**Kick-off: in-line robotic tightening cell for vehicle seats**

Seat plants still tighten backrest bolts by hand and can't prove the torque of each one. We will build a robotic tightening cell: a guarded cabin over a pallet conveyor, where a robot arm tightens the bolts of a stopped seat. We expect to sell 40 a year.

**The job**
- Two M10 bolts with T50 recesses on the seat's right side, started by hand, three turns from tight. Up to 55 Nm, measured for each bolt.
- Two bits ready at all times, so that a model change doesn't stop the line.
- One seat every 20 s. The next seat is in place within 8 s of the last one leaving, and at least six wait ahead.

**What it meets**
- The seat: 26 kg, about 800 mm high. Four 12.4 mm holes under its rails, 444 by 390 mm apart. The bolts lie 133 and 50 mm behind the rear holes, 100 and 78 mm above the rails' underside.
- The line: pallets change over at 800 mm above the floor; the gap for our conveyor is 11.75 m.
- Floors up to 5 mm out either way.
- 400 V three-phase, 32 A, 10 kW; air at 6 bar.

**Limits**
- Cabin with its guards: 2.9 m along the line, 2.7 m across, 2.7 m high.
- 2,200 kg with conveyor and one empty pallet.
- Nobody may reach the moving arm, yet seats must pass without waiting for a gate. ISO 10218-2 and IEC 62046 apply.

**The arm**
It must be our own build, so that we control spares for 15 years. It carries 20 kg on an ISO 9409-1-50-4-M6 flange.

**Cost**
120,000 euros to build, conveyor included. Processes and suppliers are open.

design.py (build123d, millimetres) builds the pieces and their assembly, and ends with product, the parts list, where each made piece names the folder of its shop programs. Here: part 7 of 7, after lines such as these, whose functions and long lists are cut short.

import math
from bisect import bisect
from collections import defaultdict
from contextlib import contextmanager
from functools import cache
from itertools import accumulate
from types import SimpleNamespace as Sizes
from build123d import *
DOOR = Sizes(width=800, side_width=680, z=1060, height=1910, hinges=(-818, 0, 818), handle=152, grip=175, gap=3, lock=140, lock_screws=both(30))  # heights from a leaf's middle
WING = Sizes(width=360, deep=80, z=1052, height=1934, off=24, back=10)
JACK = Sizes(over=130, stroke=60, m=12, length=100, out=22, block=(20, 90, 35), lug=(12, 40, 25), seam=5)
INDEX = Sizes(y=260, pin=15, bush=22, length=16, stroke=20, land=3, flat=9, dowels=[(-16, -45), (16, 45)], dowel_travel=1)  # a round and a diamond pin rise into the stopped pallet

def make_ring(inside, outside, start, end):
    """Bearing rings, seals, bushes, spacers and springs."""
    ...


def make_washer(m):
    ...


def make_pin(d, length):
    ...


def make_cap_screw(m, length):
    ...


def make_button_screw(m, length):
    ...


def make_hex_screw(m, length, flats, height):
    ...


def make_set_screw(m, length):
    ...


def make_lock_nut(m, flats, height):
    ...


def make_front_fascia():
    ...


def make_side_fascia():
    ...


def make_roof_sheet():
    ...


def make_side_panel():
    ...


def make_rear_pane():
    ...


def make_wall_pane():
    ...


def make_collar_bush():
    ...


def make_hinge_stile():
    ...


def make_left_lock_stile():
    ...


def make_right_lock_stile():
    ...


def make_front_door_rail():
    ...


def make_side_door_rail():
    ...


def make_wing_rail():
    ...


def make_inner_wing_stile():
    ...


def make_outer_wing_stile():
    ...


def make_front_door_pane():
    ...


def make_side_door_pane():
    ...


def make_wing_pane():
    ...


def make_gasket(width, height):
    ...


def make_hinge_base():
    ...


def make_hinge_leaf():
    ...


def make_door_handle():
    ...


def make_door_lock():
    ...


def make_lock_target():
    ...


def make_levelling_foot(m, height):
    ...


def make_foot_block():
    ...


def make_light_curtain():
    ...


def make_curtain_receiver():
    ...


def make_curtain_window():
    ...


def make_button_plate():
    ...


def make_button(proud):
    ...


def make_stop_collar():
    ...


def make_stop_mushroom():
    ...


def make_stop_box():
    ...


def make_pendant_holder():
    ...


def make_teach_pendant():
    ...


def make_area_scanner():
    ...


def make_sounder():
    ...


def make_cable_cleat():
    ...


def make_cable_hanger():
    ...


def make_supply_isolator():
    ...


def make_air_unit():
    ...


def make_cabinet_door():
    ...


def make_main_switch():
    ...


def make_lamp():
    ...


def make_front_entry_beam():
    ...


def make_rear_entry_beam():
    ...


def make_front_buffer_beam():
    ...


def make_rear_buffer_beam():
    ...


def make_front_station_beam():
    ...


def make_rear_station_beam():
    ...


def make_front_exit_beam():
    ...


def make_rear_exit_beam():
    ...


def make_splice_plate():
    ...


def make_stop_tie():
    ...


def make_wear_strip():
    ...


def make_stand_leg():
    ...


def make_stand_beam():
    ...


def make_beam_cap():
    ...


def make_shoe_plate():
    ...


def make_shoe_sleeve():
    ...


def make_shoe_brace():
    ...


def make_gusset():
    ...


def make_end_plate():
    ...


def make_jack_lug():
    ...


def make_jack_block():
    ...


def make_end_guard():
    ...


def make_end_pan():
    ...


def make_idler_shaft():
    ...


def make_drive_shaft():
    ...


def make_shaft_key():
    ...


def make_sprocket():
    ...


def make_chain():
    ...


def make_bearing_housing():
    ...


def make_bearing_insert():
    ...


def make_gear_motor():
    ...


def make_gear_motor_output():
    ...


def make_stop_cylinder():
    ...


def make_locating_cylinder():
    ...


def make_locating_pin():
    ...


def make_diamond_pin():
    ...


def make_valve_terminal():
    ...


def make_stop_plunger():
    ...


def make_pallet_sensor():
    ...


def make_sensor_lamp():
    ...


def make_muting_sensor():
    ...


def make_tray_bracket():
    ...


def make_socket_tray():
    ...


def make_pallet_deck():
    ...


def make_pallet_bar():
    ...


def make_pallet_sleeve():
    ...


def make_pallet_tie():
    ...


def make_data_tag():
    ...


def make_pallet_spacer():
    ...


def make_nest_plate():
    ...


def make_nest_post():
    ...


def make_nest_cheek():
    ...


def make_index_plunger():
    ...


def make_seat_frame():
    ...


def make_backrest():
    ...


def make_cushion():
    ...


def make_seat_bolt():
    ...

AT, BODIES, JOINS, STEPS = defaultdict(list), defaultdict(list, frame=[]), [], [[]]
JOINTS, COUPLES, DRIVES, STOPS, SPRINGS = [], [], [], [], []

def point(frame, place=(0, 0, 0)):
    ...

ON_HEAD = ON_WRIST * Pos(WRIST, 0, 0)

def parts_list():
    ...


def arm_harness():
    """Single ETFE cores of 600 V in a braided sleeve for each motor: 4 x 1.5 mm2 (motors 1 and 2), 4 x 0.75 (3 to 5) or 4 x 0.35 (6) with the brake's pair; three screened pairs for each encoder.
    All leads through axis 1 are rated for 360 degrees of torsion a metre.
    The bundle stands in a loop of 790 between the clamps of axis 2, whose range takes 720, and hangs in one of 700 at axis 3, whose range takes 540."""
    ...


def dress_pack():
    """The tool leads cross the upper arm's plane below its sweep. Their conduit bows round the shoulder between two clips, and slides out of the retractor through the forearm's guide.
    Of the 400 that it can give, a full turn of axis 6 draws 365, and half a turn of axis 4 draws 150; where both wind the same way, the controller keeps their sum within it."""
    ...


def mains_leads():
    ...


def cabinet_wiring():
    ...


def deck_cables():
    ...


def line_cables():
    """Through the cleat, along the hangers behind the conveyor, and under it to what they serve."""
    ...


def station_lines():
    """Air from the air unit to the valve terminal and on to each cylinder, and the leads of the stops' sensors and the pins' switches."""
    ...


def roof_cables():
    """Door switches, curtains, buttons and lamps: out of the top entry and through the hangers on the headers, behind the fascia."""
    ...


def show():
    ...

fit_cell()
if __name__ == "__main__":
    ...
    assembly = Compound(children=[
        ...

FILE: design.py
        *[at * make_main_switch() for at in AT["Main switch"]],  # Main switch
        *[at * make_lock_nut(22, 27, 6) for at in AT["Lock nut M22"]],  # Lock nut M22
        *[at * make_cabinet_door() for at in AT["Cabinet door"]],  # Cabinet door
        *[at * make_button_plate() for at in AT["Button plate"]],  # Button plate
        *[at * make_stop_collar() for at in AT["Stop collar"]],  # Stop collar
        *[at * make_stop_mushroom() for at in AT["Stop mushroom"]],  # Stop mushroom
        *[at * make_button(9) for at in AT["Start button"]],  # Start button
        *[at * make_button(9) for at in AT["Mode button"]],  # Mode button
        *[at * make_button(9) for at in AT["Fault button"]],  # Fault button
        *[at * make_button(9) for at in AT["Request button"]],  # Request button
        *[at * make_button(9) for at in AT["Reset button"]],  # Reset button
        *[at * make_button(3) for at in AT["Blanking plug"]],  # Blanking plug
        *[at * make_button_screw(4, 8) for at in AT["Button screw M4x8"]],  # Button screw M4x8
        *[at * make_sounder() for at in AT["Sounder"]],  # Sounder
        *[at * make_air_unit() for at in AT["Air unit"]],  # Air unit
        *[at * make_cable_cleat() for at in AT["Cable cleat"]],  # Cable cleat
        *[at * make_cap_screw(5, 20) for at in AT["Cap screw M5x20"]],  # Cap screw M5x20
        *[at * make_supply_isolator() for at in AT["Supply isolator"]],  # Supply isolator
        *[at * make_cable_hanger() for at in AT["Cable hanger"]],  # Cable hanger
        *[at * make_shoe_plate() for at in AT["Shoe plate"]],  # Shoe plate
        *[at * make_shoe_sleeve() for at in AT["Shoe sleeve"]],  # Shoe sleeve
        *[at * make_shoe_brace() for at in AT["Shoe brace"]],  # Shoe brace
        *[at * make_stand_leg() for at in AT["Stand leg"]],  # Stand leg
        *[at * make_washer(8) for at in AT["Washer M8"]],  # Washer M8
        *[at * make_stand_beam() for at in AT["Stand beam"]],  # Stand beam
        *[at * make_gusset() for at in AT["Gusset"]],  # Gusset
        *[at * make_cap_screw(8, 20) for at in AT["Cap screw M8x20"]],  # Cap screw M8x20
        *[at * make_beam_cap() for at in AT["Beam cap"]],  # Beam cap
        *[at * make_front_station_beam() for at in AT["Front station beam"]],  # Front station beam
        *[at * make_front_buffer_beam() for at in AT["Front buffer beam"]],  # Front buffer beam
        *[at * make_front_entry_beam() for at in AT["Front entry beam"]],  # Front entry beam
        *[at * make_front_exit_beam() for at in AT["Front exit beam"]],  # Front exit beam
        *[at * make_wear_strip() for at in AT["Wear strip"]],  # Wear strip
        *[at * make_rear_station_beam() for at in AT["Rear station beam"]],  # Rear station beam
        *[at * make_rear_buffer_beam() for at in AT["Rear buffer beam"]],  # Rear buffer beam
        *[at * make_rear_entry_beam() for at in AT["Rear entry beam"]],  # Rear entry beam
        *[at * make_rear_exit_beam() for at in AT["Rear exit beam"]],  # Rear exit beam
        *[at * make_splice_plate() for at in AT["Splice plate"]],  # Splice plate
        *[at * make_pin(8, 24) for at in AT["Dowel 8x24"]],  # Dowel 8x24
        *[at * make_stop_tie() for at in AT["Stop tie"]],  # Stop tie
        *[at * make_stop_cylinder() for at in AT["Stop cylinder"]],  # Stop cylinder
        *[at * make_stop_plunger() for at in AT["Stop plunger"]],  # Stop plunger
        *[at * make_locating_cylinder() for at in AT["Locating cylinder"]],  # Locating cylinder
        *[at * make_locating_pin() for at in AT["Locating pin"]],  # Locating pin
        *[at * make_diamond_pin() for at in AT["Diamond pin"]],  # Diamond pin
        *[at * make_valve_terminal() for at in AT["Valve terminal"]],  # Valve terminal
        *[at * make_muting_sensor() for at in AT["Muting sensor"]],  # Muting sensor
        *[at * make_muting_sensor() for at in AT["Station sensor"]],  # Station sensor
        *[at * make_button_screw(5, 12) for at in AT["Button screw M5x12"]],  # Button screw M5x12
        *[at * make_idler_shaft() for at in AT["Idler shaft"]],  # Idler shaft
        *[at * make_shaft_key() for at in AT["Shaft key"]],  # Shaft key
        *[at * make_sprocket() for at in AT["Sprocket"]],  # Sprocket
        *[at * make_set_screw(6, 12) for at in AT["Set screw M6x12"]],  # Set screw M6x12
        *[at * make_end_plate() for at in AT["End plate"]],  # End plate
        *[at * make_jack_lug() for at in AT["Jack lug"]],  # Jack lug
        *[at * make_jack_block() for at in AT["Jack block"]],  # Jack block
        *[at * make_hex_screw(JACK.m, JACK.length, 18, 7.5) for at in AT["Hex screw M12x100"]],  # Hex screw M12x100
        *[at * make_bearing_housing() for at in AT["Bearing housing"]],  # Bearing housing
        *[at * make_bearing_insert() for at in AT["Bearing insert"]],  # Bearing insert
        *[at * make_cap_screw(10, 25) for at in AT["Cap screw M10x25"]],  # Cap screw M10x25
        *[at * make_drive_shaft() for at in AT["Drive shaft"]],  # Drive shaft
        *[at * make_gear_motor() for at in AT["Gear motor"]],  # Gear motor
        *[at * make_gear_motor_output() for at in AT["Gear motor output"]],  # Gear motor output
        *[at * make_chain() for at in AT["Chain"]],  # Chain
        *[at * make_end_guard() for at in AT["End guard"]],  # End guard
        *[at * make_end_pan() for at in AT["End pan"]],  # End pan
        *[at * make_pallet_sensor() for at in AT["Pallet sensor"]],  # Pallet sensor
        *[at * make_sensor_lamp() for at in AT["Sensor lamp"]],  # Sensor lamp
        *[at * make_tray_bracket() for at in AT["Tray bracket"]],  # Tray bracket
        *[at * make_button_screw(6, 16) for at in AT["Button screw M6x16"]],  # Button screw M6x16
        *[at * make_socket_tray() for at in AT["Socket tray"]],  # Socket tray
        *[at * make_stop_box() for at in AT["Stop box"]],  # Stop box
        *[at * make_stop_mushroom() for at in AT["Box mushroom"]],  # Box mushroom
        *[at * make_pendant_holder() for at in AT["Pendant holder"]],  # Pendant holder
        *[at * make_teach_pendant() for at in AT["Teach pendant"]],  # Teach pendant
        *[at * make_area_scanner() for at in AT["Area scanner"]],  # Area scanner
        *[at * make_pallet_bar() for at in AT["Pallet bar"]],  # Pallet bar
        *[at * make_pallet_tie() for at in AT["Pallet tie"]],  # Pallet tie
        *[at * make_data_tag() for at in AT["Data tag"]],  # Data tag
        *[at * make_pallet_sleeve() for at in AT["Pallet sleeve"]],  # Pallet sleeve
        *[at * make_pallet_deck() for at in AT["Pallet deck"]],  # Pallet deck
        *[at * make_ring(INDEX.pin, INDEX.bush + 0.03, 0, INDEX.length) for at in AT["Locating bush"]],  # Locating bush
        *[at * make_pallet_spacer() for at in AT["Pallet spacer"]],  # Pallet spacer
        *[at * make_nest_plate() for at in AT["Nest plate"]],  # Nest plate
        *[at * make_nest_post() for at in AT["Nest post"]],  # Nest post
        *[at * make_cap_screw(10, 40) for at in AT["Cap screw M10x40"]],  # Cap screw M10x40
        *[at * make_pin(12, 32) for at in AT["Dowel 12x32"]],  # Dowel 12x32
        *[at * make_nest_cheek() for at in AT["Nest cheek"]],  # Nest cheek
        *[at * make_cap_screw(10, 110) for at in AT["Cap screw M10x110"]],  # Cap screw M10x110
        *[at * make_seat_frame() for at in AT["Seat frame"]],  # Seat frame
        *[at * make_backrest() for at in AT["Backrest"]],  # Backrest
        *[at * make_cushion() for at in AT["Cushion"]],  # Cushion
        *[at * make_index_plunger() for at in AT["Index plunger"]],  # Index plunger
        *[at * make_seat_bolt() for at in AT["Seat bolt"]],  # Seat bolt
        *[at * make_inner_wing_stile() for at in AT["Inner wing stile"]],  # Inner wing stile
        *[at * make_wing_rail() for at in AT["Wing rail"]],  # Wing rail
        *[at * make_cap_screw(8, 50) for at in AT["Cap screw M8x50"]],  # Cap screw M8x50
        *[at * make_wing_pane() for at in AT["Wing pane"]],  # Wing pane
        *[at * make_gasket(WING.width, WING.height) for at in AT["Wing gasket"]],  # Wing gasket
        *[at * make_outer_wing_stile() for at in AT["Outer wing stile"]],  # Outer wing stile
        *[at * make_foot_block() for at in AT["Foot block"]],  # Foot block
        *[at * make_levelling_foot(12, 79) for at in AT["Wing foot"]],  # Wing foot
        *[at * make_lock_nut(12, 18, 10.8) for at in AT["Nut M12"]],  # Nut M12
        *[at * make_cap_screw(5, 16) for at in AT["Cap screw M5x16"]],  # Cap screw M5x16
        *[at * make_light_curtain() for at in AT["Light curtain"]],  # Light curtain
        *[at * make_curtain_receiver() for at in AT["Curtain receiver"]],  # Curtain receiver
        *[at * make_curtain_window() for at in AT["Curtain window"]],  # Curtain window
        *[at * make_cap_screw(6, 16) for at in AT["Cap screw M6x16"]],  # Cap screw M6x16
        *[at * make_door_lock() for at in AT["Door lock"]],  # Door lock
        *[at * make_cap_screw(5, 35) for at in AT["Cap screw M5x35"]],  # Cap screw M5x35
        *[at * make_hinge_stile() for at in AT["Hinge stile"]],  # Hinge stile
        *[at * make_front_door_rail() for at in AT["Front door rail"]],  # Front door rail
        *[at * make_front_door_pane() for at in AT["Front door pane"]],  # Front door pane
        *[at * make_gasket(DOOR.width, DOOR.height) for at in AT["Front door gasket"]],  # Front door gasket
        *[at * make_left_lock_stile() for at in AT["Left lock stile"]],  # Left lock stile
        *[at * make_door_handle() for at in AT["Door handle"]],  # Door handle
        *[at * make_lock_target() for at in AT["Lock target"]],  # Lock target
        *[at * make_hinge_base() for at in AT["Hinge base"]],  # Hinge base
        *[at * make_hinge_leaf() for at in AT["Hinge leaf"]],  # Hinge leaf
        *[at * make_right_lock_stile() for at in AT["Right lock stile"]],  # Right lock stile
        *[at * make_side_door_rail() for at in AT["Side door rail"]],  # Side door rail
        *[at * make_side_door_pane() for at in AT["Side door pane"]],  # Side door pane
        *[at * make_gasket(DOOR.side_width, DOOR.height) for at in AT["Side door gasket"]],  # Side door gasket
        *[at * make_rear_pane() for at in AT["Rear pane"]],  # Rear pane
        *[at * make_wall_pane() for at in AT["Wall pane"]],  # Wall pane
        *[at * make_collar_bush() for at in AT["Collar bush"]],  # Collar bush
        *[at * make_side_panel() for at in AT["Side panel"]],  # Side panel
        *[at * make_side_fascia() for at in AT["Side fascia"]],  # Side fascia
        *[at * make_front_fascia() for at in AT["Front fascia"]],  # Front fascia
        *[at * make_roof_sheet() for at in AT["Roof sheet"]],  # Roof sheet
        *[at * make_lamp() for at in AT["Lamp"]],  # Lamp
        *[at * make_button_screw(6, 12) for at in AT["Button screw M6x12"]],  # Button screw M6x12
    ])

    product = {
        "name": "Robotic tightening cell",
        "yearly": 40,
        "pieces": parts_list(),
        "bodies": dict(BODIES),
        "joins": JOINS,
        "joints": JOINTS,
        "stops": STOPS,
        "couples": COUPLES,
        "springs": SPRINGS,
        "drives": DRIVES,
        "tools": [{"on": "Tool flange-1", "at": point(ON_HEAD), "payload_kg": 20}],  # the arm's rating; the tightening head takes up about 15 kg of it
        # 400 V 3~ 32 A: mains lead, isolator, main switch, breaker, two contactors in series; then a breaker each for the arm controller (9 A),
        #   the tightening controller (4 A) and the conveyor inverter (2 A). Earth: one wire and one stud each for cabinet, frame, arm and conveyor.
        # 24 V 20 A: from the power supply, on its own breaker ahead of the contactors, through the fuse module to safety controller, curtains, scanner, locks,
        #   buttons, computer, cell board, lamps and the logic of both controllers (13 A in all).
        # Motors 1 to 6 (18, 18, 9, 4, 4 and 2 A peak) and their 24 V brakes: one servo stage and one brake output each in the arm controller,
        #   through the 40-pole base connector (24 contacts for the phases, those of motors 1 and 2 doubled, and 12 for the brakes) and one lead a motor, whose earth core earths its link.
        #   Their 5 V encoders: 24 contacts of the smaller, 42-pole connector and one lead each, backed with 3.4 V by the battery board.
        # Each nutrunner's motor (8 A peak, 4 contacts), resolver (6) and tool board with torque bridge and signal ring (5): tightening controller, an M23 connector of its own, dress pack.
        #   The camera: the M12 connector. The pendant, whose enabling switch lets the arm move slowly with a door open: arm controller.
        # Gear motor (1.6 A): conveyor inverter. Cell board: five outputs for the valves of the four stops and the locating pins; seven inputs for the two pallet sensors,
        #   the sensor at each stop and the pins' end switches in series, which release the arm. All but the pallet sensors share the valve terminal's cable of 12 cores.
        #   The tag readers report to the computer as the pallet passes. 6 bar air comes through the air unit.
        # Five emergency stops, curtains, eight muting sensors, scanner and door switches: inputs of the safety controller, which takes the torque off all drives, drops both
        #   contactors, frees the doors and dumps the air; springs then close the brakes and raise the stops. A cable's cores are drawn as one
        "cables": arm_harness() + dress_pack() + mains_leads() + cabinet_wiring() + deck_cables() + line_cables() + station_lines() + roof_cables(),
        "order": STEPS[0],
        "show": show(),
        "stands": False,
        "mounted": [f"{piece}-{k + 1}" for piece in ("Post foot", "Shoe plate") for k in range(len(AT[piece]))],  # by floor anchors, which aren't drawn
        "spec": {"grams": 1_900_000, "volts": 400, "watts": 10_000, "loads": [{"joint": f"spindle {k}", "newton_metres": 55} for k in (1, 2)]},
    }
